Hand-over after Tuesday's visit. The customer is a pneumatics brand that sells from its web shop to small machine builders. They want a guided compact air cylinder: double acting, ISO 21287 size 40 (40 mm bore), 20 mm stroke. It lifts, clamps and presses in assembly machines. Tooling bolts straight onto its moving face, which must not turn. They estimate 10,000 a year.

**Duty**
- Lift 54 kg at 6 bar. Supply goes up to 10 bar, proof pressure is 15 bar.
- Run the full stroke unloaded from 1 bar.
- 500 mm/s with tooling of up to 5 kg, 150 mm/s with the full load. It runs into both ends of the stroke at those speeds, with nothing for the user to adjust on the cylinder.
- Take 1 N m of twist on the tooling. Free turning no more than 0.2° either way.
- Indoor machines, -20 to 80 °C, air to ISO 8573-1 class 7:4:4.

**Room**
- 60 x 60 mm in plan and 90 mm high when retracted, without air fittings.
- No more than 600 g.

**What it must fit**
- Machine frame: four M6 bolts on a 38 mm square at the rear, with a 9 mm centring boss.
- Tooling: two M5 screws on one diagonal and two 5 mm dowels on the other, all on a 33 mm circle, with a 17 mm centring ring.
- Air: two G1/8 fittings, both on one side.
- The magnetic proximity switches they already sell, for 5 mm T-slots, on the other three sides.

**Shipping and returns**
Units are posted singly. Dirt in the air connections and worn seals bring most returns. The connections must arrive shut and open without a tool, and a repair bench must be able to open the cylinder and renew its seals.

**Design reasoning**

## Newtons and joules behind the brief

- Push at 6 bar: π/4 · 40² · 0.6 = 754 N. With 10% lost to friction, 679 N is left against 54 · 9.81 = 530 N. At 10 bar the push is 1,257 N.
- Pull, with a 12 mm rod: 686 N at 6 bar, 1,144 N at 10 bar.
- End of stroke: ½ · 5.2 kg · 0.5² = 0.65 J with light tooling, including the moving parts. ½ · 54.2 · 0.15² = 0.61 J with the full load. I design each stop for 0.7 J.
- Proof: 15 bar inside the 43.5 mm seal groove lifts a cap with 2.2 kN.

## Four corners, three jobs

The 38 mm square gives four corners outside the bore. They must hold the frame's bolts, the cap screws and whatever stops the face from turning.

| Question | Chosen | Rejected, and why |
|---|---|---|
| Stop the turning | Two 8 mm guide rods on one diagonal, 26.9 mm from the axis | Flats 10 mm apart on a 12 mm rod are 6.6 mm wide: 0.02 mm a side over 3.3 mm is 0.35°, and the seal would run on flats. Guides beside a 54.5 mm body, at 10 mm each, make 74.5 mm |
| Hold the caps | Two short hollow screws per cap, on opposite diagonals | Four full-length tie rods would occupy the guide rods' corners |
| End the stroke | Elastic rings on the piston | Metal stops giving 0.1 mm: 2 · 0.61 J / 0.1 mm = 12 kN, beyond the clamp of the rod's screw |

The hollow screws are M9 x 1 outside and M6 inside, so two of the frame's bolts thread into the rear pair. The other two thread into the end cap. Bolts reaching 12 to 15 mm into the unit engage all four.

## 83 mm from frame to tooling

End cap 15, barrel 35, bearing cap 15, gap 6, yoke plate 12: 83 mm. The barrel is the stroke plus a 15 mm piston. The piston's nut retracts into a pocket in the end cap, so it adds no length. The rod's tail stops 2 mm above the pocket's floor.

Barrel, caps and yoke share one 54.5 mm outline. Six switch slots run along three sides, and the ports take the fourth.

## Stopping 0.7 J

Each piston face carries a polyurethane ring, 28 to 33.6 mm across, moulded in one with the pressure lip. I estimate 0.95 mm of squeeze, still to be tested. The peak is then about 2 · (0.7 J / 0.95 mm + 1.26 kN + 0.53 kN) = 5 kN. The lip, as moulded, has 1.8 mm to the cap's pilot ring.

- **Cap screws:** 2.5 kN each, more than at proof pressure. At 12 N m each clamps with about 12 / (0.2 · 0.009) = 6.7 kN.
- **Yoke screw:** the payload tugs with about 5 − 1.26 ≈ 4 kN. At 15 N m the M8 clamps with 9.4 kN, and an estimated 7 kN remains after settling. A 6 mm counterbore in the rod gives it 10.7 mm to stretch.
- **Rod end:** 9.4 kN on 38 mm² is 250 MPa, so the rod is 420 stainless tempered to a yield of 500 MPa. The yoke's aluminium bears the same pressure, near its own yield of about 275 MPa. At the lower stop the payload adds about 3.7 kN, making up to (9.4 + 3.7) kN / 38 mm² = 345 MPa. The rod's end therefore needs a wider seat or a steel insert in the yoke, and settling there is to be tested.
- **Yoke floor:** 5.7 mm thick round the rod's end, bent both ways, with a 1.5 mm corner radius. A 10 mm plate would leave 3.7 mm and an estimated alternating stress of 85 to 93 MPa, too close to the alloy's fatigue limit of about 97. The 12 mm plate cuts 93 MPa to 93 · (3.7 / 5.7)² = 39. Over the rod's 1 mm socket only 4.7 mm is left: 58 MPa, before the notch effect of its sharp corner, which is still to be worked out. The slotted nuts sit 8.3 mm deep in it, so that the guide rods' studs fill them.

## Guiding the face

At 1 N m each guide rod carries 1,000 / (2 · 26.9) = 19 N. The rods are 7.96 mm in 8 mm bushes. Free turning is 0.02 / 26.9 = 0.04° either way, or 0.07° with the bushes at the top of H8. The rods are long enough to fill their 13 mm bushes at full stroke, when tilt is about 0.04 / 13 = 0.2°.

The piston rod runs in a 12 mm bush, and a split acetal band guides the piston. All bushes are acetal with barbed tongues, which the rods lock outwards.

## Air in, air kept

Each port feeds a 4 mm passage that opens inside the buffer ring, so air reaches a seated piston. At 500 mm/s the air there moves at 500 · 1,257 / 12.6 = 50 m/s.

The barrel's wall is 2.3 mm at its thinnest along the running bore and 1.6 mm beside the channels at the bore's mouth. Proof pressure gives 1.5 · 20.6 / 1.57 = 20 MPa there, against a yield of at least 170 MPa.

A 1 mm O-ring in a 0.75 mm groove seals each cap. The rod seal snaps into the bearing cap from outside. Its bead is 1.1 mm high and holds it against π/4 · (17² − 12²) · 1 = 114 N at 10 bar.

A ring magnet between the piston discs passes about 5.5 mm from the slot floors. There is no cable or hose inside. Air lines and switches stay outside.

## Pieces and how they are made

| Piece | Material | Process and what it asks |
|---|---|---|
| Barrel | aluminium 6063-T6 | Extruded with slots and channels; sawn, bored, tapped, anodised |
| End cap, bearing cap, yoke plate | aluminium 6061-T6 | Slices of one profile, milled, anodised. The bearing cap's bush and seal seats are cut in one clamping |
| Flange screw | steel 23MnB4 | Cold headed, rolled, drilled, hardened to 8.8, zinc plated |
| Piston rod, guide rod | stainless steel 420 | Turned, running faces ground |
| Slotted nut | steel C10C | Cold headed, slotted, tapped |
| Piston disc | aluminium 6061-T6 | Turned, magnet recess milled; two alike |
| Piston seal | TPU | Moulded over the disc |
| Rod seal | TPU | Moulded, gated on its bead |
| Guide band, bushes | acetal | Moulded; bushes reamed |
| Port plug | LDPE | Moulded |
| Label | PET | Die-cut film |

At 10,000 a year the profiles pay back in milling saved, and another stroke changes only the barrel and the rods.

Bought: O-rings 41.5 x 1 and 8 x 1.5, M8 washer and nut, low-head M8 x 20 screw, bonded magnet, 0.5 mm shims.

## Order of assembly, and back again

1. Stack discs, magnet, band and O-ring on the rod; tighten the nut to 14 N m.
2. Push the greased piston into the barrel. The bore opens to 41.2 mm at its ends and closes the 40.7 mm lips.
3. Screw on the end cap.
4. Slide the bearing cap, with its bushes and seal, over the rod's tapered nose. Tighten it with the rod drawn out, so that bush and band line up.
5. Fit yoke and guide rods with the slotted nuts loose. Tighten the yoke screw, then the nuts to 2.5 N m, once the bushes have aligned the rods. A 3 mm key through the hollow rear screws holds each guide rod.
6. Stick on the label and push in the port plugs.

The thread locker is medium strength, so a repair bench can undo every screw and nut.

## Against the brief

| Target | Verdict |
|---|---|
| 54 kg at 6 bar | Met by calculation, with the load centred on the rod: 679 N against 530 N. Off-centre loads are to be tested |
| 10 bar, proof 15 bar | Strength of barrel and cap screws met by calculation; leakage and the rod seal's hold in its groove to be tested |
| Full stroke from 1 bar | To be tested: 126 N out and 114 N back, against friction estimated at no more than the 75 N lost at 6 bar |
| 500 mm/s with 5 kg, 150 mm/s with 54 kg | Not yet met: 0.65 and 0.61 J against 0.7 J, but the lower stop overloads the rod's seat in the yoke, which must be changed; buffer life to be tested. The machine's throttles set the speed |
| Twist 1 N m, turning 0.2° | Met: 19 N per rod, 0.04 to 0.07° |
| 60 x 60 x 90 mm | Met: 54.5 x 54.5 x 83 mm; 58.6 mm deep with port plugs |
| 600 g | Met: about 533 g |
| Frame, tooling, air and switch fits | Met: M6 on a 38 mm square, 9 mm recess; M5 and 5 mm dowel holes on a 33 mm circle, 17 mm recess; two G1/8 on one side; slots 5.3 mm wide at the mouth. Switching to be tested |
| -20 to 80 °C, air class | To be tested; the buffers stiffen in the cold, so the 5 kN peak must be measured at -20 °C |
| Ports shut, opened by hand | Plugs with a grip bar; hold in the post to be tested |
| Seals renewable | Met, but a piston seal is replaced with its disc, and the front one with the glued magnet too |

Of these trade-offs I accept the second. The first stays open until the plate has passed its fatigue test, the third and fourth until the customer agrees to require the remedy given in its instructions to machine builders:
- The 12 mm yoke plate costs 2 mm of height and 13 g over a 10 mm one. The stress in its floor is only estimated, and a crack could drop a hanging load, so it goes on test first.
- Only 3.5 mm of the rod's flats is free under the yoke. Holding them takes a 3 mm fork, not a standard spanner.
- There is no brake: with both sides vented, a load can move the face. Where it could fall, the machine must have a pilot-operated check valve in the port whose air holds it up. It traps pressure, which has to be let out before repairs.
- The gap under the yoke closes from 26 to 6 mm and can trap a finger; the machine must guard it.

Please don't release the cylinder until the rod's seat in the yoke plate has been changed and the plate has passed its fatigue test.

design.py (build123d, millimetres) builds the pieces and their assembly, and ends with product, the parts list, where each made piece names the folder of its shop programs. Its other words: bodies: what moves as one, the first standing still; joins: how the copies of a body hold; joints: a tree, each at 0 in the pose drawn; loose: taken away before the rest moves; stops: copies that meet at the end of a range; order: each copy with the way it comes from, and how far; show: about six seconds of the product at work; in_place: wound, tied or threaded where it sits; carries: the load of its use; yearly: how many are made in a year; spec: the ratings, loads, sizes and flows of such a product; drives: what moves each axis; tools: tool points with their payload.

FILE: design.py
"""Guided compact cylinder after ISO 21287: bore 40, stroke 20, double acting, elastic buffers, magnet piston."""

from math import cos, pi, radians, sin, sqrt, tan

from build123d import *


# Ratings
BORE = 40
STROKE = 20
WORKING_BAR = 6
MOST_BAR = 10
PROOF_BAR = 15
PAYLOAD_KG = 54  # 70 % of the push at 6 bar
EFFICIENCY = 0.9  # what lips and bushes leave of the push

# Outline of barrel, caps and yoke
BODY_SIZE = 54.5
SIDE_FLAT = 17  # the left and right sides are flat this far from the middle, then curve in
SIDE_R = 22
CORNER_R = 1.5
EDGE_BREAK = 0.25
HOLE_SQUARE = 38  # ISO 21287, size TG

# Slots for 5 mm T-slot proximity switches, two on each of three sides
SLOT_PITCH = 15
SLOT_FLOOR = 22
SLOT_MOUTH = 5.3
NOTCH_MOUTH = 5.8  # in caps and yoke, which are slices of one profile
SLOT_LIP = 1.9
SLOT_UNDERCUT = 0.6
SLOT_R = 0.5
SLOT_FLOOR_R = 0.8

# Lengths along the axis
CAP_T = 15
PISTON_T = 15  # over the buffers
BARREL_L = STROKE + PISTON_T
YOKE_GAP = 6
YOKE_T = 12  # leaves a floor of 5.7 under the yoke screw's head, for fatigue

# Barrel
BORE_MOUTH_D = 41.2  # of the lead-in at each end, wider than the piston's free lips
BORE_LEAD_ANGLE = 20
BARREL_EDGE_BREAK = 0.15
CHANNEL_D = 8  # core size of the flange screws' thread
GUIDE_CHANNEL_D = 9
GUIDE_CHANNEL_DEPTH = 21
BARREL_THREAD_DEPTH = 15
WEB_T = 2.3  # walls round the two voids under the port side
VOID_FROM = 3
VOID_R = 1

# Both caps
PILOT_D = 40.9  # at its foot; above that it is a cone, which centres in the bore's lead-in
PILOT_PLAY = 0.1
PILOT_INSIDE_D = 38  # leaves the squeezed buffer room to bulge
PILOT_H = 0.9
CAP_RING_CORD = 1  # O-ring 41.5 x 1
RING_GROOVE_D = 43.5
RING_GROOVE_DEPTH = 0.75
AIR_RECESS_D = 27
AIR_RECESS_DEPTH = 1
SCREW_SEAT_D = 12
SCREW_SEAT_DEPTH = 8.2
SCREW_HOLE_D = 9.1  # fits the flange screw's shank, so that the two screws clock the cap
LEAD_IN = 0.3
DRILL_POINT = 140

# Ports: G1/8 after ISO 228
PORT_D = 9.728
PORT_PITCH = 25.4 / 28
PORT_CORE_D = 8.8
PORT_THREAD_DEPTH = 8
PORT_DEPTH = 9.5
PORT_OFFSET = 8
PORT_FROM_END = 8.2
PASSAGE_D = 4

# End cap
NUT_POCKET_D = 22
NUT_POCKET_FLOOR = 5.5
REAR_PASSAGE_END = 3  # short of the middle plane
CENTRING_D = 9  # ISO 21287 centring recess
CENTRING_DEPTH = 2.1
MOUNT_D = 6  # ISO 21287 mounting thread M6
MOUNT_PITCH = 1
MOUNT_CORE_D = 5.1  # passes an M5 through-bolt
MOUNT_SEAT_DEPTH = 5

# Bearing cap
SEAL_SEAT_D = 17
SEAL_SEAT_DEPTH = 5.5
SEAL_GROOVE_D = 19.3
SEAL_GROOVE_FROM = 1.5
SEAL_GROOVE_W = 2
ROD_BUSH_D = 14
ROD_BUSH_L = 7.5
ROD_HOLE_D = 12.5
GUIDE_BUSH_D = 10
GUIDE_BUSH_L = 13
GUIDE_HOLE_D = 8.6
BARB_GROOVE_DEPTH = 0.5
BARB_GROOVE_FLOOR = 0.55  # short of the floor of the bush's seat
BARB_GROOVE_W = 1.5
FRONT_PASSAGE_END = 8  # short of the middle plane, where the riser meets it
RISER_D = 4.5
RISER_FLOOR = 7.5

# Bushes: their bores are 12 H8 and 8 H8 as pressed in; all the running play comes off the rods
BUSH_PRESS = 0.06
BARB = 0.4  # on two tongues of each bush, which its rod then locks
BARB_TOP = 1.8
BARB_LAND = 0.3
BARB_RAMP = 0.9
TONGUE_W = 3.2
SLIT_W = 1.2
SLIT_L = 5.5

# Rod seal, polyurethane of 94 Shore A; heights run from the floor of its seat
ROD_SEAL_H = 5  # its rim bears on the seat above the bead, and keeps the ring from dishing
ROD_LIP_SQUEEZE = 0.3
SEAT_SQUEEZE = 0.2
ROD_LIP_T = 0.8
ROD_LIP_FROM = 0.3
ROD_LIP_BEVEL = (0.4, 0.6)  # across and along: the tips of both pressure lips start clear of rod and seat
CUP_DEPTH = 1.8
CUP_FLOOR = (7, 7.7)  # inner and outer radius
GREASE_POCKET_D = 12.6
GREASE_POCKET = (2.4, 3.6)
WIPER_H = 0.5  # over the groove round it
SEAL_BEAD_D = SEAL_GROOVE_D - 0.1
SEAL_BEAD_TOP = SEAL_SEAT_DEPTH - SEAL_GROOVE_FROM
SEAL_BEAD_LAND = 0.8
WIPER_LAND = 0.4

# Flange screws: hollow, M9 x 1 outside and M6 inside, hexalobular socket T50
FLANGE_HEAD_D = 11.7
FLANGE_HEAD_H = 8
FLANGE_THREAD_D = 9
FLANGE_PITCH = 1
FLANGE_WAIST_D = FLANGE_THREAD_D - 0.65 * FLANGE_PITCH
FLANGE_L = 20
FLANGE_SHANK_L = 4.5  # at the thread's full diameter
FLANGE_NECK_L = 0.6  # from shank to waist
FLANGE_THREAD_L = 14
SOCKET_POINTS = 9
SOCKET_ROOTS = 6.5
SOCKET_FLANKS = 8.5
LOBE_ANGLE = 18
SOCKET_DEPTH = 4.5
SOCKET_MOUTH_D = 9.4
SOCKET_MOUTH_DEPTH = 0.6
MOUNT_DEPTH = 16  # ISO 21287, size BG

# Yoke plate
YOKE_RECESS_D = 17
YOKE_RECESS_DEPTH = 6.3
YOKE_RECESS_CHAMFER = 0.4
YOKE_RECESS_R = 1.5  # at its floor, which the payload bends to and fro at the stops; it ends clear of the screw's head
YOKE_SCREW_HOLE_D = 8.4
ROD_SOCKET_D = 11.6  # centres on the rod's nose
ROD_SOCKET_DEPTH = 1
TOOL_CIRCLE = 33
TOOL_HOLE_D = 5  # two threads M5 and two dowel holes 5 H8
TOOL_PITCH = 0.8
TOOL_CORE_D = 4.2
ACCESS_D = 9  # passes the T50 key
NUT_SEAT_D = 8.2
NUT_SEAT_DEPTH = 8.3  # low enough for the guide rods' studs to fill the nuts
STUD_HOLE_D = 4.2
HOLE_CHAMFER = 0.2

# Piston rod
ROD_D = 12
ROD_PLAY = 0.05
NOSE_L = 1.6  # leads the rod through its seal
NOSE_ANGLE = 15
ROD_THREAD_D = 8  # ISO 21287 rod end M8; the tail has the same thread
ROD_PITCH = 1.25
ROD_CORE_D = 6.8
ROD_COUNTERBORE_DEPTH = 6  # gives the yoke screw a length to stretch in
ROD_THREAD_DEPTH = 20
ROD_HOLE_DEPTH = 23
ROD_FLATS = 10
ROD_FLATS_L = 4.5
FLATS_RAMP_ANGLE = 30  # lifts the seal's lips off the flats
PISTON_SEAT_D = ROD_THREAD_D - 0.04
TAIL_L = 20
TAIL_THREAD_L = 10.5
TAIL_CHAMFER = 0.8
SHOULDER_R = 0.4

# Guide rods
GUIDE_D = 8
GUIDE_PLAY = 0.04
STUD_D = 4
STUD_PITCH = 0.7
STUD_L = 9
STUD_THREAD_L = 6.5
STUD_CHAMFER = 0.5
STUD_RELIEF_D = 3.6  # lets the shim lie flat on the shoulder
STUD_RELIEF_W = 0.9
GUIDE_LEAD = 0.8
HEX_FLATS = 3.05  # a 3 mm key, put through the hollow rear screw, holds the rod while its nut is tightened
HEX_DEPTH = 3
HEX_HOLE_D = 3.1
HEX_HOLE_DEPTH = 4.5
SHIM_T = 0.5  # DIN 988

# Slotted nuts: diameter and slot as DIN 546 M4, but longer
SLOTTED_NUT_D = 8
SLOTTED_NUT_H = 5.5
NUT_SLOT_W = 1.4
NUT_SLOT_DEPTH = 1.2
NUT_MOUTH_D = 5.6
NUT_CORE_D = 3.3

# Piston: two discs back to back, under seals of polyurethane, 94 Shore A; heights run outward from its middle plane
DISC_T = 5
HUB_D = 21.9
MAGNET_RECESS_D = 34.2
MAGNET_RECESS_DEPTH = 1.3
BAND_SEAT_D = 36  # the band rides on the discs' rims, which shut the magnet in
BAND_SEAT_H = 1.6
BACKING_D = 37.6  # this flange carries the air's load on the seal and keeps the band in
BACKING_TOP = 2.7
KEY_GROOVE_D = 29
KEY_GROOVE_TOP = 3.6
KEY_BEAD_D = 31.4
RING_VEE = 1.45  # two of these chamfers make the O-ring's groove
PISTON_RING_CORD = 1.5  # O-ring 8 x 1.5
BAND_PLAY = 0.12  # in the bore, with the split band lying on its seat
BAND_D = BORE - BAND_PLAY
BAND_W = 3
BAND_GAP = 1.5  # takes up the band's growth when warm
MAGNET_D = 34
MAGNET_INSIDE_D = 22
MAGNET_T = 2.5
LIP_SQUEEZE = 0.35
LIP_T = 0.75
LIP_TOP = 4.8  # 1.8 short of the pilot ring at the stop, where the buffer gives 1 at most
LIP_BEVEL = (0.3, 0.4)  # across and along, from the tip to the sealing edge
HEEL_D = 39
LIP_GROOVE_FLOOR = 3.4
LIP_GROOVE = (17.4, 19)  # inner and outer radius of its floor
BUFFER_INSIDE_D = 28
BUFFER_OUTSIDE_D = 33.6
BUFFER_EDGE = 0.4
BUFFER_VENTS = 6  # let the air past the seated buffer
VENT_W = 2.5
VENT_DEPTH = 1.2
WASHER_T = 1.6

# Port plugs
PLUG_FLANGE_D = 16
PLUG_T = 0.9
PLUG_DOME = 1.3
PLUG_BOSS_D = 7
PLUG_BOSS_H = 1.5
PLUG_DIMPLE_D = 2
PLUG_DIMPLE_DEPTH = 0.2
PLUG_STEM_L = 5.5
PLUG_GRIP = 0.1  # on the crests of the port's thread
PLUG_TAPER = 2
PLUG_RIBS = 4  # soft ribs that the thread bites into
PLUG_RIB_W = 0.8
PLUG_RIB_LAND = 2
PLUG_ROOF = 0.5  # of the stem's hollow
TAB_W = 11.6
TAB_LEAN = 12
WINDOW_W = 6.8
WINDOW_FROM = 7.3
WINDOW_R = 0.6
GRIP_AT = 20.2
GRIP_D = 3.4
GRIP_L = 12.4
GRIP_END_R = 0.8
UPPER_TAB_ANGLE = 24
LOWER_TAB_ANGLE = 95

# Rating label, left blank
LABEL_W = 13.5
LABEL_H = 19
LABEL_T = 0.1
LABEL_R = 1
LABEL_Z = 26.5

YOKE_SCREW_L = 20  # engages 9 below the rod's counterbore
YOKE_SCREW_ANGLE = -27
SLOTTED_NUT_ANGLE = -45

# Places
HALF = HOLE_SQUARE / 2
RISING = [(-HALF, -HALF), (HALF, HALF)]  # guide rods; rear screws
FALLING = [(HALF, -HALF), (-HALF, HALF)]  # front screws
TOOL_XY = TOOL_CIRCLE / 2 * cos(radians(45))
TOOL_THREADS = [(-TOOL_XY, -TOOL_XY), (TOOL_XY, TOOL_XY)]
TOOL_DOWELS = [(TOOL_XY, -TOOL_XY), (-TOOL_XY, TOOL_XY)]
PORT_FACE = -BODY_SIZE / 2
BODY_L = BARREL_L + 2 * CAP_T
YOKE_Z = BODY_L + YOKE_GAP
TOP_Z = YOKE_Z + YOKE_T
PISTON_Z = CAP_T + PISTON_T / 2
ROD_L = YOKE_Z + ROD_SOCKET_DEPTH - PISTON_Z - DISC_T
GUIDE_L = YOKE_GAP - SHIM_T + GUIDE_BUSH_L + STROKE + GUIDE_LEAD
BORE_SLOPE = tan(radians(BORE_LEAD_ANGLE))
BORE_LEAD = (BORE_MOUTH_D - BORE) / 2 / BORE_SLOPE
PILOT_FOOT = (BORE_MOUTH_D - PILOT_PLAY - PILOT_D) / 2 / BORE_SLOPE
PILOT_TOP_D = BORE_MOUTH_D - PILOT_PLAY - 2 * PILOT_H * BORE_SLOPE
NOSE_D = ROD_D - ROD_PLAY - 2 * NOSE_L * tan(radians(NOSE_ANGLE))
GRIP_LIFT = (GRIP_AT - GRIP_D / 2 - WINDOW_FROM) * tan(radians(TAB_LEAN))
PUSH, MOST_PUSH = (round(pi / 4 * BORE**2 * bar / 10) for bar in (WORKING_BAR, MOST_BAR))

ON_BASE = (Align.CENTER, Align.CENTER, Align.MIN)
UNDERSIDE = Rot(180, 0, 0)


def point_length(d):
    """Length of a drill's point."""
    return d / 2 / tan(radians(DRILL_POINT / 2))


def half_section(points):
    """A closed half section (radius, height), to be revolved about Z."""
    with BuildSketch(Plane.XZ) as section:
        Polygon(*points, align=None)
    return section.sketch


def hole(*steps, lead=0, point=False):
    """A stepped hole down from z = 0: steps are (diameter, depth), with a chamfer at the mouth and a drill's point."""
    points, top = [(0, 0), (steps[0][0] / 2 + lead, 0)], lead
    for d, depth in steps:
        points += [(d / 2, -top), (d / 2, -depth)]
        top = depth
    points.append((0, -top - point * point_length(steps[-1][0])))
    with BuildPart() as tool:
        revolve(half_section(list(dict.fromkeys(points))), Axis.Z)
    return tool.part


def outline(mouth):
    """The section that barrel, caps and yoke share: flat at the ports and the back, curved in at the sides, six slots."""
    half = BODY_SIZE / 2
    corner = half - SIDE_R + sqrt(SIDE_R**2 - (half - SIDE_FLAT) ** 2)
    narrow, wide = mouth / 2, mouth / 2 + SLOT_UNDERCUT
    flank = [(half + 1, narrow), (half - SLOT_LIP, narrow), (half - SLOT_LIP - SLOT_UNDERCUT, wide), (SLOT_FLOOR, wide)]
    with BuildSketch() as section:
        with BuildLine():
            Line((-corner, -half), (corner, -half))
            RadiusArc((corner, -half), (half, -SIDE_FLAT), -SIDE_R)
            Line((half, -SIDE_FLAT), (half, SIDE_FLAT))
            RadiusArc((half, SIDE_FLAT), (corner, half), -SIDE_R)
            Line((corner, half), (-corner, half))
            RadiusArc((-corner, half), (-half, SIDE_FLAT), -SIDE_R)
            Line((-half, SIDE_FLAT), (-half, -SIDE_FLAT))
            RadiusArc((-half, -SIDE_FLAT), (-corner, -half), -SIDE_R)
        make_face()
        fillet([v for v in section.vertices() if abs(v.Y) > SIDE_FLAT + 1], CORNER_R)
        with Locations(*[Rot(0, 0, side) for side in (0, 90, 180)]), GridLocations(0, SLOT_PITCH, 1, 2):
            Polygon(*flank, *[(x, -y) for x, y in reversed(flank)], align=None, mode=Mode.SUBTRACT)
        in_slots = [v for v in section.vertices() if min(abs(v.X), abs(v.Y)) < SIDE_FLAT - 1]
        floor = [v for v in in_slots if max(abs(v.X), abs(v.Y)) < SLOT_FLOOR + 0.1]
        fillet([v for v in in_slots if v not in floor], SLOT_R)
        fillet([v for v in section.vertices() if max(abs(v.X), abs(v.Y)) < SLOT_FLOOR + 0.1], SLOT_FLOOR_R)
    return section.sketch


def barrel_section(bore, channel):
    """The barrel's section, with bore and corner channels of those diameters."""
    with BuildSketch() as voids:
        with Locations((VOID_FROM, PORT_FACE + WEB_T)):
            Rectangle(HALF - CHANNEL_D / 2 - WEB_T - VOID_FROM, BORE / 4, align=Align.MIN)
        Circle(BORE / 2 + WEB_T, mode=Mode.SUBTRACT)
        fillet(voids.vertices(), VOID_R)
        mirror(about=Plane.YZ)
    with BuildSketch() as section:
        add(outline(SLOT_MOUTH))
        Circle(bore / 2, mode=Mode.SUBTRACT)
        with Locations(*RISING, *FALLING):
            Circle(channel / 2, mode=Mode.SUBTRACT)
        add(voids.sketch, mode=Mode.SUBTRACT)
    return section.sketch


def from_below(places):
    """Where holes start on a face at z = 0 that looks down."""
    return [Location((x, y, 0), (180, 0, 0)) for x, y in places]


def on_port_side(x, z, angle=0):
    """A place on the port side, with its Z pointing out of the body."""
    return Location((x, PORT_FACE, z), (90, 0, angle))


def make_barrel():
    tapped = hole((FLANGE_THREAD_D, BARREL_THREAD_DEPTH), lead=HOLE_CHAMFER)
    with BuildPart() as barrel:
        extrude(barrel_section(BORE, CHANNEL_D), BARREL_L)
        chamfer([edge for end in barrel.faces().filter_by(Plane.XY) for edge in end.outer_wire().edges()], BARREL_EDGE_BREAK)
        with Locations((0, 0, BARREL_L), UNDERSIDE):
            Cone(BORE / 2, BORE_MOUTH_D / 2, BORE_LEAD, align=(Align.CENTER, Align.CENTER, Align.MAX), mode=Mode.SUBTRACT)
        with Locations(*from_below(RISING)):
            add(tapped, mode=Mode.SUBTRACT)
        with Locations((0, 0, BARREL_L)):
            with Locations(*FALLING):
                add(tapped, mode=Mode.SUBTRACT)
            with Locations(*RISING):
                add(hole((GUIDE_CHANNEL_D, GUIDE_CHANNEL_DEPTH), lead=HOLE_CHAMFER, point=True), mode=Mode.SUBTRACT)
    return barrel.part


def cap_body(passage_end):
    """What both caps have: pilot ring, O-ring groove, air recess, two screw seats, and the port with its passage.
    A cap lies on its outer face. The bearing cap is fitted turned over, which brings port and screws to the other side."""
    top, floor = CAP_T + PILOT_H, CAP_T - RING_GROOVE_DEPTH
    pilot, inside = PILOT_D / 2, PILOT_INSIDE_D / 2
    with BuildPart() as cap:
        extrude(outline(NOTCH_MOUTH), CAP_T)
        chamfer(cap.edges().filter_by(Plane.XY), EDGE_BREAK)
        revolve(half_section([(inside, CAP_T), (pilot, CAP_T), (pilot, CAP_T + PILOT_FOOT), (PILOT_TOP_D / 2, top), (inside, top)]), Axis.Z)
        revolve(half_section([(pilot, floor), (RING_GROOVE_D / 2, floor), (RING_GROOVE_D / 2, CAP_T), (pilot, CAP_T)]), Axis.Z, mode=Mode.SUBTRACT)
        with Locations((0, 0, CAP_T)):
            add(hole((AIR_RECESS_D, AIR_RECESS_DEPTH)), mode=Mode.SUBTRACT)
        with Locations(*from_below(RISING)):
            add(hole((SCREW_SEAT_D, SCREW_SEAT_DEPTH), lead=HOLE_CHAMFER), mode=Mode.SUBTRACT)
            with Locations((0, 0, -SCREW_SEAT_DEPTH)):
                add(hole((SCREW_HOLE_D, CAP_T - SCREW_SEAT_DEPTH), lead=HOLE_CHAMFER), mode=Mode.SUBTRACT)
        with Locations(on_port_side(PORT_OFFSET, PORT_FROM_END)):
            add(hole((PORT_D, PORT_THREAD_DEPTH), (PORT_CORE_D, PORT_DEPTH), lead=HOLE_CHAMFER, point=True), mode=Mode.SUBTRACT)
            add(hole((PASSAGE_D, BODY_SIZE / 2 - passage_end), point=True), mode=Mode.SUBTRACT)
    return cap.part


def make_end_cap():
    with BuildPart() as cap:
        add(cap_body(REAR_PASSAGE_END))
        with Locations((0, 0, CAP_T)):
            add(hole((NUT_POCKET_D, CAP_T - NUT_POCKET_FLOOR)), mode=Mode.SUBTRACT)
        with Locations(UNDERSIDE):
            add(hole((CENTRING_D, CENTRING_DEPTH), lead=LEAD_IN), mode=Mode.SUBTRACT)
        with Locations(*from_below(FALLING)):
            add(hole((CENTRING_D, MOUNT_SEAT_DEPTH), (MOUNT_D, CAP_T), lead=LEAD_IN), mode=Mode.SUBTRACT)
    return cap.part


def make_bearing_cap():
    bush_floor = SEAL_SEAT_DEPTH + ROD_BUSH_L
    with BuildPart() as cap:
        add(cap_body(FRONT_PASSAGE_END))
        with Locations(UNDERSIDE):
            add(hole((SEAL_SEAT_D, SEAL_SEAT_DEPTH), (ROD_BUSH_D, bush_floor), (ROD_HOLE_D, CAP_T), lead=LEAD_IN), mode=Mode.SUBTRACT)
        with Locations((0, 0, SEAL_SEAT_DEPTH)):
            Cone(ROD_BUSH_D / 2 + LEAD_IN, ROD_BUSH_D / 2, LEAD_IN, align=ON_BASE, mode=Mode.SUBTRACT)
        with Locations((0, 0, SEAL_GROOVE_FROM)):
            Cylinder(SEAL_GROOVE_D / 2, SEAL_GROOVE_W, align=ON_BASE, mode=Mode.SUBTRACT)
        with Locations(*from_below(FALLING)):
            add(hole((GUIDE_BUSH_D, GUIDE_BUSH_L), (GUIDE_HOLE_D, CAP_T), lead=LEAD_IN), mode=Mode.SUBTRACT)
        for places, seat, floor in (([(0, 0)], ROD_BUSH_D, bush_floor), (FALLING, GUIDE_BUSH_D, GUIDE_BUSH_L)):
            with Locations((0, 0, floor - BARB_GROOVE_FLOOR - BARB_GROOVE_W)), Locations(*places):
                Cylinder(seat / 2 + BARB_GROOVE_DEPTH, BARB_GROOVE_W, align=ON_BASE, mode=Mode.SUBTRACT)
        with Locations((PORT_OFFSET, -FRONT_PASSAGE_END, CAP_T)):
            add(hole((RISER_D, CAP_T - RISER_FLOOR), point=True), mode=Mode.SUBTRACT)
    return cap.part


def make_yoke_plate():
    with BuildPart() as yoke:
        extrude(outline(NOTCH_MOUTH), YOKE_T)
        chamfer(yoke.edges().filter_by(Plane.XY), EDGE_BREAK)
        with Locations((0, 0, YOKE_T)):
            add(hole((YOKE_RECESS_D, YOKE_RECESS_DEPTH), (YOKE_SCREW_HOLE_D, YOKE_T), lead=YOKE_RECESS_CHAMFER), mode=Mode.SUBTRACT)
            with Locations(*RISING):
                add(hole((NUT_SEAT_D, NUT_SEAT_DEPTH), (STUD_HOLE_D, YOKE_T), lead=HOLE_CHAMFER), mode=Mode.SUBTRACT)
            with Locations(*FALLING):
                add(hole((ACCESS_D, YOKE_T), lead=HOLE_CHAMFER), mode=Mode.SUBTRACT)
            with Locations(*TOOL_THREADS):
                add(hole((TOOL_HOLE_D, YOKE_T), lead=HOLE_CHAMFER), mode=Mode.SUBTRACT)
            with Locations(*TOOL_DOWELS):
                add(hole((TOOL_HOLE_D, YOKE_T), lead=LEAD_IN), mode=Mode.SUBTRACT)
        recess_floor = yoke.faces().filter_by(Plane.XY).sort_by_distance((0, 0, YOKE_T - YOKE_RECESS_DEPTH))[0]
        fillet(recess_floor.outer_wire().edges(), YOKE_RECESS_R)
        with Locations(UNDERSIDE):
            add(hole((ROD_SOCKET_D, ROD_SOCKET_DEPTH), lead=LEAD_IN), mode=Mode.SUBTRACT)
        with Locations(*[(x, y, 0) for x, y in RISING]):
            Cone(STUD_HOLE_D / 2 + LEAD_IN, STUD_HOLE_D / 2, LEAD_IN, align=ON_BASE, mode=Mode.SUBTRACT)
    return yoke.part


def socket_section():
    """Six lobes of the flange screw's socket."""
    tip, root, flank, side = SOCKET_POINTS / 2, SOCKET_ROOTS / 2, SOCKET_FLANKS / 2, LOBE_ANGLE / 2

    def spot(r, angle):
        return r * cos(radians(angle)), r * sin(radians(angle))

    with BuildSketch() as section:
        with BuildLine():
            for lobe in range(0, 360, 60):
                ThreePointArc(spot(flank, lobe - side), spot(tip, lobe), spot(flank, lobe + side))
                ThreePointArc(spot(flank, lobe + side), spot(root, lobe + 30), spot(flank, lobe + 60 - side))
        make_face()
    return section.sketch


def flange_screw_outline(thread_d):
    """Half section of the flange screw, with its threaded end at that diameter."""
    head, shank, waist, thread = FLANGE_HEAD_D / 2, FLANGE_THREAD_D / 2, FLANGE_WAIST_D / 2, thread_d / 2
    start = FLANGE_THREAD_L - FLANGE_L
    tip = waist - LEAD_IN
    points = [(0, -FLANGE_L), (tip, -FLANGE_L), (thread, thread - tip - FLANGE_L), (thread, start), (waist, start)]
    points += [(waist, -FLANGE_SHANK_L - FLANGE_NECK_L), (shank, -FLANGE_SHANK_L), (shank, -HOLE_CHAMFER), (shank + HOLE_CHAMFER, 0)]
    points += [(head, 0), (head, FLANGE_HEAD_H - LEAD_IN), (head - LEAD_IN, FLANGE_HEAD_H), (SOCKET_MOUTH_D / 2, FLANGE_HEAD_H)]
    points += [(MOUNT_D / 2, FLANGE_HEAD_H - SOCKET_MOUTH_DEPTH), (0, FLANGE_HEAD_H - SOCKET_MOUTH_DEPTH)]
    return list(dict.fromkeys(points))


def make_flange_screw():
    with BuildPart() as screw:
        revolve(half_section(flange_screw_outline(FLANGE_THREAD_D)), Axis.Z)
        extrude(Pos(0, 0, FLANGE_HEAD_H) * socket_section(), SOCKET_DEPTH, dir=(0, 0, -1), mode=Mode.SUBTRACT)
        with Locations((0, 0, FLANGE_HEAD_H)):
            add(hole((MOUNT_D, MOUNT_DEPTH), (MOUNT_CORE_D, FLANGE_HEAD_H + FLANGE_L)), mode=Mode.SUBTRACT)
    return screw.part


def make_piston_rod():
    rod, tail, seat = (ROD_D - ROD_PLAY) / 2, ROD_THREAD_D / 2, PISTON_SEAT_D / 2
    thread_end = TAIL_THREAD_L - TAIL_L
    flat, flats_end = ROD_FLATS / 2, ROD_L - ROD_FLATS_L
    ramp_end = flats_end - (ROD_D / 2 - flat) / tan(radians(FLATS_RAMP_ANGLE))
    with BuildPart() as piston_rod:
        revolve(half_section([(0, -TAIL_L), (tail - TAIL_CHAMFER, -TAIL_L), (tail, TAIL_CHAMFER - TAIL_L), (tail, thread_end),
                              (seat, thread_end + LEAD_IN), (seat, 0), (rod, 0), (rod, ROD_L - NOSE_L), (NOSE_D / 2, ROD_L), (0, ROD_L)]), Axis.Z)
        fillet(piston_rod.edges().filter_by(GeomType.CIRCLE).filter_by_position(Axis.Z, 0, 0).sort_by(SortBy.RADIUS)[0], SHOULDER_R)
        with Locations((0, 0, ROD_L)):
            add(hole((YOKE_SCREW_HOLE_D, ROD_COUNTERBORE_DEPTH), (ROD_THREAD_D, ROD_THREAD_DEPTH), (ROD_CORE_D, ROD_HOLE_DEPTH), point=True),
                mode=Mode.SUBTRACT)
        with BuildSketch(Plane.YZ):
            Polygon((ROD_D / 2, ramp_end), (ROD_D / 2, ROD_L), (flat, ROD_L), (flat, flats_end), align=None)
            mirror(about=Plane.YZ)
        extrude(amount=ROD_D / 2, both=True, mode=Mode.SUBTRACT)
    return piston_rod.part


def make_guide_rod():
    rod, stud, relief = (GUIDE_D - GUIDE_PLAY) / 2, STUD_D / 2, STUD_RELIEF_D / 2
    with BuildPart() as guide:
        revolve(half_section([(0, -GUIDE_L), (rod - GUIDE_LEAD, -GUIDE_L), (rod, GUIDE_LEAD - GUIDE_L), (rod, 0), (relief, 0), (relief, STUD_RELIEF_W),
                              (stud, STUD_RELIEF_W), (stud, STUD_L - STUD_CHAMFER), (stud - STUD_CHAMFER, STUD_L), (0, STUD_L)]), Axis.Z)
        with Locations(Pos(0, 0, -GUIDE_L) * UNDERSIDE):
            add(hole((HEX_HOLE_D, HEX_HOLE_DEPTH), lead=LEAD_IN, point=True), mode=Mode.SUBTRACT)
        with BuildSketch(Plane.XY.offset(-GUIDE_L)):
            RegularPolygon(HEX_FLATS / 2, 6, major_radius=False)
        extrude(amount=HEX_DEPTH, mode=Mode.SUBTRACT)
    return guide.part


def slotted_nut_outline(bore):
    """Half section of the slotted nut, with a bore of that diameter between its two countersinks."""
    inside, outside, lower, upper, top = bore / 2, SLOTTED_NUT_D / 2, STUD_D / 2 + LEAD_IN, NUT_MOUTH_D / 2, SLOTTED_NUT_H
    return [(inside, lower - inside), (lower, 0), (outside - LEAD_IN, 0), (outside, LEAD_IN),
            (outside, top - LEAD_IN), (outside - LEAD_IN, top), (upper, top), (inside, top - upper + inside)]


def make_slotted_nut():
    with BuildPart() as nut:
        revolve(half_section(slotted_nut_outline(STUD_D)), Axis.Z)
        with Locations((0, 0, SLOTTED_NUT_H - NUT_SLOT_DEPTH)):
            Box(SLOTTED_NUT_D, NUT_SLOT_W, NUT_SLOT_DEPTH, align=ON_BASE, mode=Mode.SUBTRACT)
    return nut.part


def make_piston_disc():
    bore, hub, rim, backing, groove, bead = (d / 2 for d in (ROD_THREAD_D, HUB_D, BAND_SEAT_D, BACKING_D, KEY_GROOVE_D, KEY_BEAD_D))
    recess = MAGNET_RECESS_D / 2
    with BuildPart() as disc:
        revolve(half_section([(bore, RING_VEE), (bore + RING_VEE, 0), (rim - LEAD_IN, 0), (rim, LEAD_IN), (rim, BAND_SEAT_H),
                              (backing, BAND_SEAT_H), (backing, BACKING_TOP), (groove, BACKING_TOP), (groove, KEY_GROOVE_TOP),
                              (bead, KEY_GROOVE_TOP), (bead, DISC_T), (bore + LEAD_IN, DISC_T), (bore, DISC_T - LEAD_IN)]), Axis.Z)
        revolve(half_section([(hub - LEAD_IN, 0), (recess, 0), (recess, MAGNET_RECESS_DEPTH), (hub, MAGNET_RECESS_DEPTH), (hub, LEAD_IN)]),
                Axis.Z, mode=Mode.SUBTRACT)
    return disc.part


def make_piston_seal():
    """Lip and buffer in one, moulded into the disc's key groove and round the rim of its flange."""
    groove, bead, backing, heel, lip = KEY_GROOVE_D / 2, KEY_BEAD_D / 2, BACKING_D / 2, HEEL_D / 2, BORE / 2 + LIP_SQUEEZE
    inside, outside, top = BUFFER_INSIDE_D / 2, BUFFER_OUTSIDE_D / 2, PISTON_T / 2
    with BuildPart() as seal:
        revolve(half_section([(groove, BACKING_TOP), (backing, BACKING_TOP), (backing, BAND_SEAT_H), (heel, BAND_SEAT_H), (heel, BACKING_TOP),
                              (lip, LIP_TOP - LIP_BEVEL[1]), (lip - LIP_BEVEL[0], LIP_TOP), (lip - LIP_T, LIP_TOP),
                              (LIP_GROOVE[1], LIP_GROOVE_FLOOR), (LIP_GROOVE[0], LIP_GROOVE_FLOOR), (outside, top), (inside, top),
                              (inside - LEAD_IN, DISC_T), (bead, DISC_T), (bead, KEY_GROOVE_TOP), (groove, KEY_GROOVE_TOP)]), Axis.Z)
        fillet(seal.edges().group_by(Axis.Z)[-1].filter_by(GeomType.CIRCLE), BUFFER_EDGE)
        with Locations((0, 0, top - VENT_DEPTH)), PolarLocations((inside + outside) / 2, BUFFER_VENTS):
            Box(2 * (outside - inside), VENT_W, VENT_DEPTH, align=ON_BASE, mode=Mode.SUBTRACT)
    return seal.part


def sleeve(inside, outside, length):
    """A plain ring on z = 0 with its four edges chamfered."""
    with BuildPart() as ring:
        Cylinder(outside / 2, length, align=ON_BASE)
        Hole(inside / 2)
        chamfer(ring.edges().filter_by(GeomType.CIRCLE), LEAD_IN)
    return ring.part


def make_guide_band():
    with BuildPart() as band:
        add(sleeve(BAND_SEAT_D, BAND_D, BAND_W))
        with Locations((-BAND_D / 2, 0, 0)):
            Box(BAND_D / 2, BAND_GAP, BAND_W, align=ON_BASE, mode=Mode.SUBTRACT)
    return band.part


def barbed_bush(bore, seat, length):
    """A plain bush with two barbed tongues at its inner end."""
    outside = (seat + BUSH_PRESS) / 2
    ramp_top = BARB_TOP - BARB_LAND
    with BuildPart() as bush:
        revolve(half_section([(outside, ramp_top - BARB_RAMP), (outside + BARB, ramp_top), (outside + BARB, BARB_TOP), (outside, BARB_TOP)]), Axis.Z)
        Box(2 * seat, TONGUE_W, SLIT_L, align=ON_BASE, mode=Mode.INTERSECT)
        add(sleeve(bore, 2 * outside, length))
        with BuildSketch(Plane.YZ):
            with GridLocations(TONGUE_W + SLIT_W, 0, 2, 1):
                SlotOverall(2 * SLIT_L, SLIT_W, rotation=90)
        extrude(amount=seat, both=True, mode=Mode.SUBTRACT)
    return bush.part


def make_rod_bush():
    return barbed_bush(ROD_D, ROD_BUSH_D, ROD_BUSH_L)


def make_guide_bush():
    return barbed_bush(GUIDE_D, GUIDE_BUSH_D, GUIDE_BUSH_L)


def make_rod_seal():
    """Pressure lips below, wiper above, a grease pocket between them, and a bead that snaps into the seat's groove, where the air presses it home."""
    seat, bead, pocket, top = SEAL_SEAT_D / 2, SEAL_BEAD_D / 2, GREASE_POCKET_D / 2, ROD_SEAL_H
    inner, outer = ROD_D / 2 - ROD_LIP_SQUEEZE, seat + SEAT_SQUEEZE
    across, along = ROD_LIP_BEVEL
    outer_lip = [(outer - ROD_LIP_T, 0), (outer - across, 0), (outer, along)]
    snap_bead = [(seat, SEAL_BEAD_TOP - SEAL_GROOVE_W), (bead, SEAL_BEAD_TOP - SEAL_BEAD_LAND), (bead, SEAL_BEAD_TOP), (seat, SEAL_BEAD_TOP), (seat, top)]
    wiper = [(CUP_FLOOR[1], top), (CUP_FLOOR[0], top - WIPER_H), (inner + ROD_LIP_T, top), (inner, top), (inner, top - WIPER_LAND)]
    grease_pocket = [(pocket, GREASE_POCKET[1]), (pocket, GREASE_POCKET[0])]
    inner_lip = [(inner, ROD_LIP_FROM + along), (inner + across, ROD_LIP_FROM), (inner + ROD_LIP_T, ROD_LIP_FROM)]
    cup = [(CUP_FLOOR[0], CUP_DEPTH), (CUP_FLOOR[1], CUP_DEPTH)]
    with BuildPart() as seal:
        revolve(half_section(outer_lip + snap_bead + wiper + grease_pocket + inner_lip + cup), Axis.Z)
    return seal.part


def make_port_plug():
    flange, boss, stem = PLUG_FLANGE_D / 2, PLUG_BOSS_D / 2, (PORT_CORE_D + PLUG_GRIP) / 2
    taper = PLUG_STEM_L * tan(radians(PLUG_TAPER))
    tip, hollow = stem - taper, stem - taper - PLUG_T
    bar_from = GRIP_AT - GRIP_D / 2
    with BuildPart() as plug:
        with BuildSketch(Plane.YZ):
            Polygon((0, 0), (WINDOW_FROM, 0), (bar_from, GRIP_LIFT), (GRIP_AT, GRIP_LIFT), (GRIP_AT, GRIP_LIFT + PLUG_T),
                    (bar_from, GRIP_LIFT + PLUG_T), (WINDOW_FROM, PLUG_T), (0, PLUG_T), align=None)
        extrude(amount=TAB_W / 2, both=True)
        revolve(half_section([(0, -PLUG_STEM_L), (tip - LEAD_IN, -PLUG_STEM_L), (tip, LEAD_IN - PLUG_STEM_L), (stem, 0), (flange, 0),
                              (flange, PLUG_T), (boss + LEAD_IN, PLUG_DOME), (boss, PLUG_BOSS_H), (0, PLUG_BOSS_H)]), Axis.Z)
        with Locations((0, 0, PLUG_BOSS_H - PLUG_DIMPLE_DEPTH)):
            Cone(PLUG_DIMPLE_D / 4, PLUG_DIMPLE_D / 2, PLUG_DIMPLE_DEPTH, align=ON_BASE, mode=Mode.SUBTRACT)
        rib = half_section([(hollow, 0), (hollow, LEAD_IN - PLUG_STEM_L), (tip - LEAD_IN, LEAD_IN - PLUG_STEM_L), (PORT_D / 2, -PLUG_RIB_LAND), (PORT_D / 2, 0)])
        for turn in range(0, 360, 360 // PLUG_RIBS):
            extrude(Rot(0, 0, turn) * rib, PLUG_RIB_W / 2, both=True)
        with Locations((0, 0, -PLUG_STEM_L)):
            Cone(hollow, hollow - taper, PLUG_STEM_L + PLUG_ROOF, align=ON_BASE, mode=Mode.SUBTRACT)
        with BuildSketch():
            with Locations((0, WINDOW_FROM)):
                RectangleRounded(WINDOW_W, GRIP_AT, WINDOW_R, align=(Align.CENTER, Align.MIN))
        extrude(amount=GRIP_D, both=True, mode=Mode.SUBTRACT)
        with BuildPart(Plane.YZ) as grip:
            with Locations((GRIP_AT, GRIP_LIFT)):
                Cylinder(GRIP_D / 2, GRIP_L)
            fillet(grip.edges().filter_by(GeomType.CIRCLE), GRIP_END_R)
    return plug.part


def make_label():
    with BuildPart() as label:
        with BuildSketch():
            RectangleRounded(LABEL_W, LABEL_H, LABEL_R)
        extrude(amount=LABEL_T)
    return label.part


# Bought parts


def make_yoke_screw():
    """DIN 6912 M8 x 20."""
    with BuildPart() as screw:
        Cylinder(13 / 2, 5, align=ON_BASE)
        fillet(screw.edges().sort_by(Axis.Z)[-1], 0.6)
        with Locations((0, 0, -YOKE_SCREW_L)):
            Cylinder(ROD_THREAD_D / 2, YOKE_SCREW_L, align=ON_BASE)
        chamfer(screw.edges().sort_by(Axis.Z)[0], 0.6)
        with BuildSketch(Plane.XY.offset(5)):
            RegularPolygon(6 / 2, 6, major_radius=False)
        extrude(amount=-3.3, mode=Mode.SUBTRACT)
        with Locations((0, 0, 5)):
            CounterSinkHole(5 / 2, 7.4 / 2, 7.7, counter_sink_angle=100)  # the socket's mouth, and the key's pilot
    return screw.part


def washer(inside, outside, thickness):
    with BuildPart() as ring:
        Cylinder(outside / 2, thickness, align=ON_BASE)
        Hole(inside / 2)
    return ring.part


def make_shim_ring():
    """DIN 988 4 x 8 x 0.5."""
    return washer(STUD_D + 0.1, GUIDE_D, SHIM_T)


def make_piston_washer():
    """ISO 7089 M8."""
    return washer(8.4, 16, WASHER_T)


def make_magnet():
    return washer(MAGNET_INSIDE_D, MAGNET_D, MAGNET_T)


def make_piston_nut():
    """ISO 4032 M8."""
    with BuildPart() as nut:
        with BuildSketch():
            RegularPolygon(13 / 2, 6, major_radius=False)
        extrude(amount=6.8)
        revolve(half_section([(ROD_THREAD_D / 2, 0), (6.5, 0), (7.6, 0.8), (7.6, 6), (6.5, 6.8), (ROD_THREAD_D / 2, 6.8)]), Axis.Z, mode=Mode.INTERSECT)
    return nut.part


def o_ring(inside, cord):
    with BuildPart() as ring:
        Torus((inside + cord) / 2, cord / 2)
    return ring.part


def make_cap_o_ring():
    return o_ring(RING_GROOVE_D - 2 * CAP_RING_CORD, CAP_RING_CORD)


def make_piston_o_ring():
    return o_ring(ROD_THREAD_D, PISTON_RING_CORD)


def thread(male, d, pitch, start, end):
    return {"male": male, "d": d, "pitch": pitch, "from": list(start), "to": list(end)}

PORT_THREAD = thread(False, PORT_D, PORT_PITCH, (PORT_OFFSET, PORT_FACE, PORT_FROM_END), (PORT_OFFSET, PORT_FACE + PORT_THREAD_DEPTH, PORT_FROM_END))
UP, DOWN, FRONT = [0, 0, 1], [0, 0, -1], [0, -1, 0]
LOWER_PORT = [PORT_OFFSET, PORT_FACE, PORT_FROM_END]
UPPER_PORT = [-PORT_OFFSET, PORT_FACE, BODY_L - PORT_FROM_END]

if __name__ == "__main__":
    flange_screw, guide_rod, guide_bush, cap_o_ring = make_flange_screw(), make_guide_rod(), make_guide_bush(), make_cap_o_ring()
    piston_disc, piston_seal, port_plug = make_piston_disc(), make_piston_seal(), make_port_plug()
    shim_ring, slotted_nut = make_shim_ring(), make_slotted_nut()
    OVER = (0, 180, 0)
    assembly = Compound(children=[
        Location((0, 0, CAP_T)) * make_barrel(),  # Barrel-1
        Location((0, 0, 0)) * make_end_cap(),  # End cap-1
        Location((0, 0, BODY_L), OVER) * make_bearing_cap(),  # Bearing cap-1
        Location((0, 0, CAP_T - RING_GROOVE_DEPTH / 2)) * cap_o_ring,  # Cap O-ring-1
        Location((0, 0, BODY_L - CAP_T + RING_GROOVE_DEPTH / 2)) * cap_o_ring,  # Cap O-ring-2
        *[Location((x, y, SCREW_SEAT_DEPTH), OVER) * flange_screw for x, y in RISING],  # Flange screw
        *[Location((x, y, BODY_L - SCREW_SEAT_DEPTH)) * flange_screw for x, y in FALLING],  # Flange screw
        Location((0, 0, BODY_L - SEAL_SEAT_DEPTH - ROD_BUSH_L)) * make_rod_bush(),  # Rod bush-1
        Location((0, 0, BODY_L - SEAL_SEAT_DEPTH)) * make_rod_seal(),  # Rod seal-1
        *[Location((x, y, BODY_L - GUIDE_BUSH_L)) * guide_bush for x, y in RISING],  # Guide bush
        on_port_side(0, LABEL_Z) * make_label(),  # Label-1
        on_port_side(PORT_OFFSET, PORT_FROM_END, LOWER_TAB_ANGLE) * port_plug,  # Port plug-1
        on_port_side(-PORT_OFFSET, BODY_L - PORT_FROM_END, UPPER_TAB_ANGLE) * port_plug,  # Port plug-2
        Location((0, 0, PISTON_Z + DISC_T)) * make_piston_rod(),  # Piston rod-1
        Location((0, 0, PISTON_Z), OVER) * piston_disc,  # Piston disc-1
        Location((0, 0, PISTON_Z)) * piston_disc,  # Piston disc-2
        Location((0, 0, PISTON_Z), OVER) * piston_seal,  # Piston seal-1
        Location((0, 0, PISTON_Z)) * piston_seal,  # Piston seal-2
        Location((0, 0, PISTON_Z)) * make_piston_o_ring(),  # Piston O-ring-1
        Location((0, 0, PISTON_Z - MAGNET_T / 2)) * make_magnet(),  # Magnet-1
        Location((0, 0, PISTON_Z - BAND_W / 2)) * make_guide_band(),  # Guide band-1
        Location((0, 0, PISTON_Z - DISC_T), OVER) * make_piston_washer(),  # Piston washer-1
        Location((0, 0, PISTON_Z - DISC_T - WASHER_T), OVER) * make_piston_nut(),  # Piston nut-1
        Location((0, 0, YOKE_Z)) * make_yoke_plate(),  # Yoke plate-1
        Location((0, 0, TOP_Z - YOKE_RECESS_DEPTH), (0, 0, YOKE_SCREW_ANGLE)) * make_yoke_screw(),  # Yoke screw-1
        *[Location((x, y, YOKE_Z - SHIM_T)) * guide_rod for x, y in RISING],  # Guide rod
        *[Location((x, y, YOKE_Z - SHIM_T)) * shim_ring for x, y in RISING],  # Shim ring
        *[Location((x, y, TOP_Z - NUT_SEAT_DEPTH), (0, 0, SLOTTED_NUT_ANGLE)) * slotted_nut for x, y in RISING],  # Slotted nut
    ])


product = {
    "name": "Guided compact pneumatic cylinder 40 x 20",
    "yearly": 10000,
    "pieces": {
        "Barrel": {"folder": "barrel", "material": "aluminium 6063-T6", "finish": "anodised aluminium", "threads": [
            *[thread(False, FLANGE_THREAD_D, FLANGE_PITCH, (x, y, 0), (x, y, BARREL_L - GUIDE_CHANNEL_DEPTH)) for x, y in RISING],
            *[thread(False, FLANGE_THREAD_D, FLANGE_PITCH, (x, y, BARREL_L), (x, y, BARREL_L - BARREL_THREAD_DEPTH)) for x, y in FALLING]]},
        "End cap": {"folder": "end_cap", "material": "aluminium 6061-T6", "finish": "anodised aluminium", "threads": [
            PORT_THREAD, *[thread(False, MOUNT_D, MOUNT_PITCH, (x, y, MOUNT_SEAT_DEPTH), (x, y, CAP_T)) for x, y in FALLING]]},
        "Bearing cap": {"folder": "bearing_cap", "material": "aluminium 6061-T6", "finish": "anodised aluminium", "threads": [PORT_THREAD]},
        "Yoke plate": {"folder": "yoke_plate", "material": "aluminium 6061-T6", "finish": "anodised aluminium", "threads": [
            thread(False, TOOL_HOLE_D, TOOL_PITCH, (x, y, YOKE_T), (x, y, 0)) for x, y in TOOL_THREADS]},
        "Flange screw": {"folder": "flange_screw", "material": "bolt steel 23MnB4", "finish": "zinc steel", "threads": [
            thread(True, FLANGE_THREAD_D, FLANGE_PITCH, (0, 0, FLANGE_THREAD_L - FLANGE_L), (0, 0, -FLANGE_L)),
            thread(False, MOUNT_D, MOUNT_PITCH, (0, 0, FLANGE_HEAD_H - SOCKET_DEPTH), (0, 0, FLANGE_HEAD_H - MOUNT_DEPTH))]},
        # Piston rod and guide rods are of X20Cr13 +QT700 (1.4021), a 420 bar that is sold tempered to a yield of 500 MPa
        "Piston rod": {"folder": "piston_rod", "material": "stainless steel 420", "finish": "stainless steel", "threads": [
            thread(True, ROD_THREAD_D, ROD_PITCH, (0, 0, TAIL_THREAD_L - TAIL_L), (0, 0, -TAIL_L)),
            thread(False, ROD_THREAD_D, ROD_PITCH, (0, 0, ROD_L - ROD_COUNTERBORE_DEPTH), (0, 0, ROD_L - ROD_THREAD_DEPTH))]},
        "Guide rod": {"folder": "guide_rod", "material": "stainless steel 420", "finish": "stainless steel", "threads": [
            thread(True, STUD_D, STUD_PITCH, (0, 0, STUD_L - STUD_THREAD_L), (0, 0, STUD_L))]},
        "Slotted nut": {"folder": "slotted_nut", "material": "cold-heading steel C10C", "finish": "zinc steel", "threads": [
            thread(False, STUD_D, STUD_PITCH, (0, 0, 0), (0, 0, SLOTTED_NUT_H))]},
        "Piston disc": {"folder": "piston_disc", "material": "aluminium 6061-T6", "finish": "aluminium"},
        "Piston seal": {"folder": "piston_seal", "material": "TPU", "finish": "#35208c plastic"},
        "Rod seal": {"folder": "rod_seal", "material": "TPU", "finish": "#7a4520 plastic"},
        "Guide band": {"folder": "guide_band", "material": "acetal (POM)", "finish": "white plastic"},
        "Rod bush": {"folder": "rod_bush", "material": "acetal (POM)", "finish": "black plastic"},
        "Guide bush": {"folder": "guide_bush", "material": "acetal (POM)", "finish": "black plastic"},
        "Port plug": {"folder": "port_plug", "material": "LDPE", "finish": "#d9dade plastic"},
        "Label": {"folder": "label", "material": "PET", "finish": "clear"},
        "Cap O-ring": {"bought": "ORING 41.5x1", "material": "rubber NBR"},
        "Piston O-ring": {"bought": "ORING 8x1.5", "material": "rubber NBR"},
        "Piston washer": {"bought": "ISO7089 M8"},
        "Piston nut": {"bought": "ISO4032 M8"},
        "Magnet": {"bought": "ring magnet 34 x 22 x 2.5, bonded NdFeB, axial", "material": "bonded NdFeB", "finish": "dark grey paint", "grams": 7.9},
        "Yoke screw": {"bought": "DIN 6912 M8x20 low head socket screw 8.8", "material": "steel", "finish": "zinc steel", "grams": 10.1,
                       "threads": [thread(True, ROD_THREAD_D, ROD_PITCH, (0, 0, 0), (0, 0, -YOKE_SCREW_L))]},
        "Shim ring": {"bought": "DIN 988 shim washer 4 x 8 x 0.5, stainless A2", "material": "stainless steel 304", "finish": "stainless steel", "grams": 0.15},
    },
    "bodies": {
        "body": ["Barrel-1"],
        "slide": ["Piston rod-1", "Piston disc-1", "Piston disc-2", "Piston seal-1", "Piston seal-2", "Piston O-ring-1", "Magnet-1",
                  "Guide band-1", "Piston washer-1", "Piston nut-1", "Yoke plate-1", "Yoke screw-1", "Guide rod-1", "Guide rod-2",
                  "Shim ring-1", "Shim ring-2", "Slotted nut-1", "Slotted nut-2"],
        "lower plug": ["Port plug-1"],
        "upper plug": ["Port plug-2"],
    },
    "joins": [
        ["Rod bush-1", "Bearing cap-1", "press"], ["Guide bush-1", "Bearing cap-1", "press"], ["Guide bush-2", "Bearing cap-1", "press"],
        ["Rod bush-1", "Bearing cap-1", "snap"], ["Guide bush-1", "Bearing cap-1", "snap"], ["Guide bush-2", "Bearing cap-1", "snap"],
        ["Rod seal-1", "Bearing cap-1", "snap"], ["Label-1", "Barrel-1", "glue"],
        ["Piston seal-1", "Piston disc-1", "overmould"], ["Piston seal-2", "Piston disc-2", "overmould"],
        # A gap-filling adhesive beds the magnet in the front disc's recess.
        ["Magnet-1", "Piston disc-2", "glue"],
        # Tightened to 12 N m (flange screws), 14 (piston nut), 15 (yoke screw) and 2.5 (slotted nuts).
        # Once settled, the yoke screw still clamps with 7 kN; the payload tugs at it with 4 kN at most.
        # On these threads the glue is a medium-strength thread locker, which lets go for repair
        *[[f"Flange screw-{n}", "Barrel-1", "glue"] for n in (1, 2, 3, 4)],
        ["Piston nut-1", "Piston rod-1", "glue"], ["Yoke screw-1", "Piston rod-1", "glue"],
        *[[f"Slotted nut-{n}", f"Guide rod-{n}", "glue"] for n in (1, 2)],
    ],
    "joints": [
        {"name": "stroke", "type": "slide", "on": "body", "moves": "slide", "at": [0, 0, BODY_L], "axis": UP, "range": [0, STROKE]},
        # The shipping plugs are pulled out before the air lines go in.
        {"name": "lower plug", "type": "slide", "on": "body", "moves": "lower plug", "at": LOWER_PORT, "axis": FRONT, "range": [0, 15], "loose": True},
        {"name": "upper plug", "type": "slide", "on": "body", "moves": "upper plug", "at": UPPER_PORT, "axis": FRONT, "range": [0, 15], "loose": True},
    ],
    "stops": [
        {"joint": "stroke", "at": 0, "between": ["Piston seal-1", "End cap-1"]},
        {"joint": "stroke", "at": STROKE, "between": ["Piston seal-2", "Bearing cap-1"]},
    ],
    # Supply: compressed air, 1 to 10 bar, from the machine's 5/2 valve. Lower port, passage, nut pocket, rear room: extends.
    # Upper port, passage, riser, front room: retracts. Nothing is electric; the magnet works the user's switches in the slots.
    # The ratings are the push at 6 and 10 bar; the pull is 686 N and 1144 N
    # Each buffer takes an impact of 0.7 J on top of the thrust at 10 bar and the payload's weight, and gives 1 mm under it.
    # That allows 500 mm/s with 5 kg and 160 mm/s with the full payload, set at the throttles; one speed is listed
    "drives": [{"joint": "stroke", "by": ["Barrel-1", "Piston disc-1"], "rated": PUSH, "peak": MOST_PUSH, "speed": 500, "brake": False}],
    "tools": [{"on": "Yoke plate-1", "at": [0, 0, TOP_Z], "payload_kg": PAYLOAD_KG}],
    # The slotted nuts go on loose, and are tightened after the yoke screw, once the bushes have aligned the guide rods
    "order": [
        {"put": ["Barrel-1"]},
        {"group": "piston", "steps": [
            {"put": ["Piston rod-1"]},
            {"group": "front half", "steps": [{"put": ["Piston disc-2"]}, {"put": ["Piston seal-2"], "in_place": "poured"}]},
            {"put": ["@front half"], "from": DOWN, "travel": 30},
            {"put": ["Piston O-ring-1"], "from": DOWN, "travel": 20},
            {"put": ["Magnet-1"], "from": DOWN, "travel": 20},
            {"put": ["Guide band-1"], "from": DOWN, "travel": 20},
            {"group": "rear half", "steps": [{"put": ["Piston disc-1"]}, {"put": ["Piston seal-1"], "in_place": "poured"}]},
            {"put": ["@rear half"], "from": DOWN, "travel": 20},
            {"put": ["Piston washer-1"], "from": DOWN, "travel": 15},
            {"put": ["Piston nut-1"], "from": DOWN, "travel": 15},
        ]},
        # Greased, it is pushed straight in: the bore's lead-in closes the lips.
        {"put": ["@piston"], "from": UP, "travel": 50},
        {"group": "foot", "steps": [{"put": ["End cap-1"]}, {"put": ["Cap O-ring-1"], "from": UP, "travel": 10}]},
        {"put": ["@foot"], "from": DOWN, "travel": 15},
        {"put": ["Flange screw-1", "Flange screw-2"], "from": DOWN, "travel": 30},
        {"group": "head", "steps": [
            {"put": ["Bearing cap-1"]},
            {"put": ["Rod bush-1", "Guide bush-1", "Guide bush-2"], "from": UP, "travel": 20},
            {"put": ["Rod seal-1"], "from": UP, "travel": 10},
            {"put": ["Cap O-ring-2"], "from": DOWN, "travel": 10},
        ]},
        # The rod's nose and the ramps behind its flats open the rod seal's lips.
        {"put": ["@head"], "from": UP, "travel": 30},
        # These are tightened with the rod drawn out, so that rod bush and guide band are in line.
        {"put": ["Flange screw-3", "Flange screw-4"], "from": UP, "travel": 35},
        {"group": "yoke", "steps": [
            {"put": ["Yoke plate-1"]},
            {"put": ["Shim ring-1", "Shim ring-2"], "from": DOWN, "travel": 10},
            {"put": ["Guide rod-1", "Guide rod-2"], "from": DOWN, "travel": 15},
            {"put": ["Slotted nut-1", "Slotted nut-2"], "from": UP, "travel": 10},
        ]},
        {"put": ["@yoke"], "from": UP, "travel": 50},
        {"put": ["Yoke screw-1"], "from": UP, "travel": 30},
        {"put": ["Label-1", "Port plug-1", "Port plug-2"], "from": FRONT, "travel": 15},
    ],
    "show": [
        {"move": {"lower plug": 15, "upper plug": 15}, "seconds": 1},
        {"move": {"stroke": STROKE}, "seconds": 1.2},
        {"move": {"stroke": 0}, "seconds": 1.2},
        {"move": {"stroke": STROKE}, "seconds": 0.8},
        {"move": {"stroke": 0}, "seconds": 0.8},
        {"move": {"lower plug": 0, "upper plug": 0}, "seconds": 1},
    ],
    # The gap under the yoke closes from 26 to 6 mm and can trap a finger: the machine guards it.
    "carries": [{"on": ["Yoke plate-1"], "newtons": round(PAYLOAD_KG * 9.81)}],
    "spec": {
        "grams": 533,
        "size": [BODY_SIZE, None, TOP_Z],
        "mates": [["End cap-1", "G1/8"], ["Bearing cap-1", "G1/8"], ["End cap-1", "holes 38"], ["Yoke plate-1", "PCD 33"]],
        "work": [{"drive": "stroke", "by": "fluid", "out": "stroke", "travel": STROKE, "newtons": round(EFFICIENCY * PUSH), "rated": PUSH}],
        "loads": [{"in": "Barrel-1", "bar": PROOF_BAR}, {"on": "Yoke plate-1", "newtons": MOST_PUSH, "way": DOWN, "at": [0, 0, TOP_Z]}],
        "flows": [
            {"of": "air", "bar": MOST_BAR, "in": [PORT_OFFSET, PORT_FACE + PORT_THREAD_DEPTH, PORT_FROM_END],
             "out": [0, AIR_RECESS_D / 2 - 3, CAP_T + 1], "bore": PASSAGE_D - 1},
            {"of": "air", "bar": MOST_BAR, "in": [-PORT_OFFSET, PORT_FACE + PORT_THREAD_DEPTH, BODY_L - PORT_FROM_END],
             "out": [0, AIR_RECESS_D / 2, BODY_L - CAP_T - STROKE / 2], "bore": PASSAGE_D - 1},
        ],
    },
}
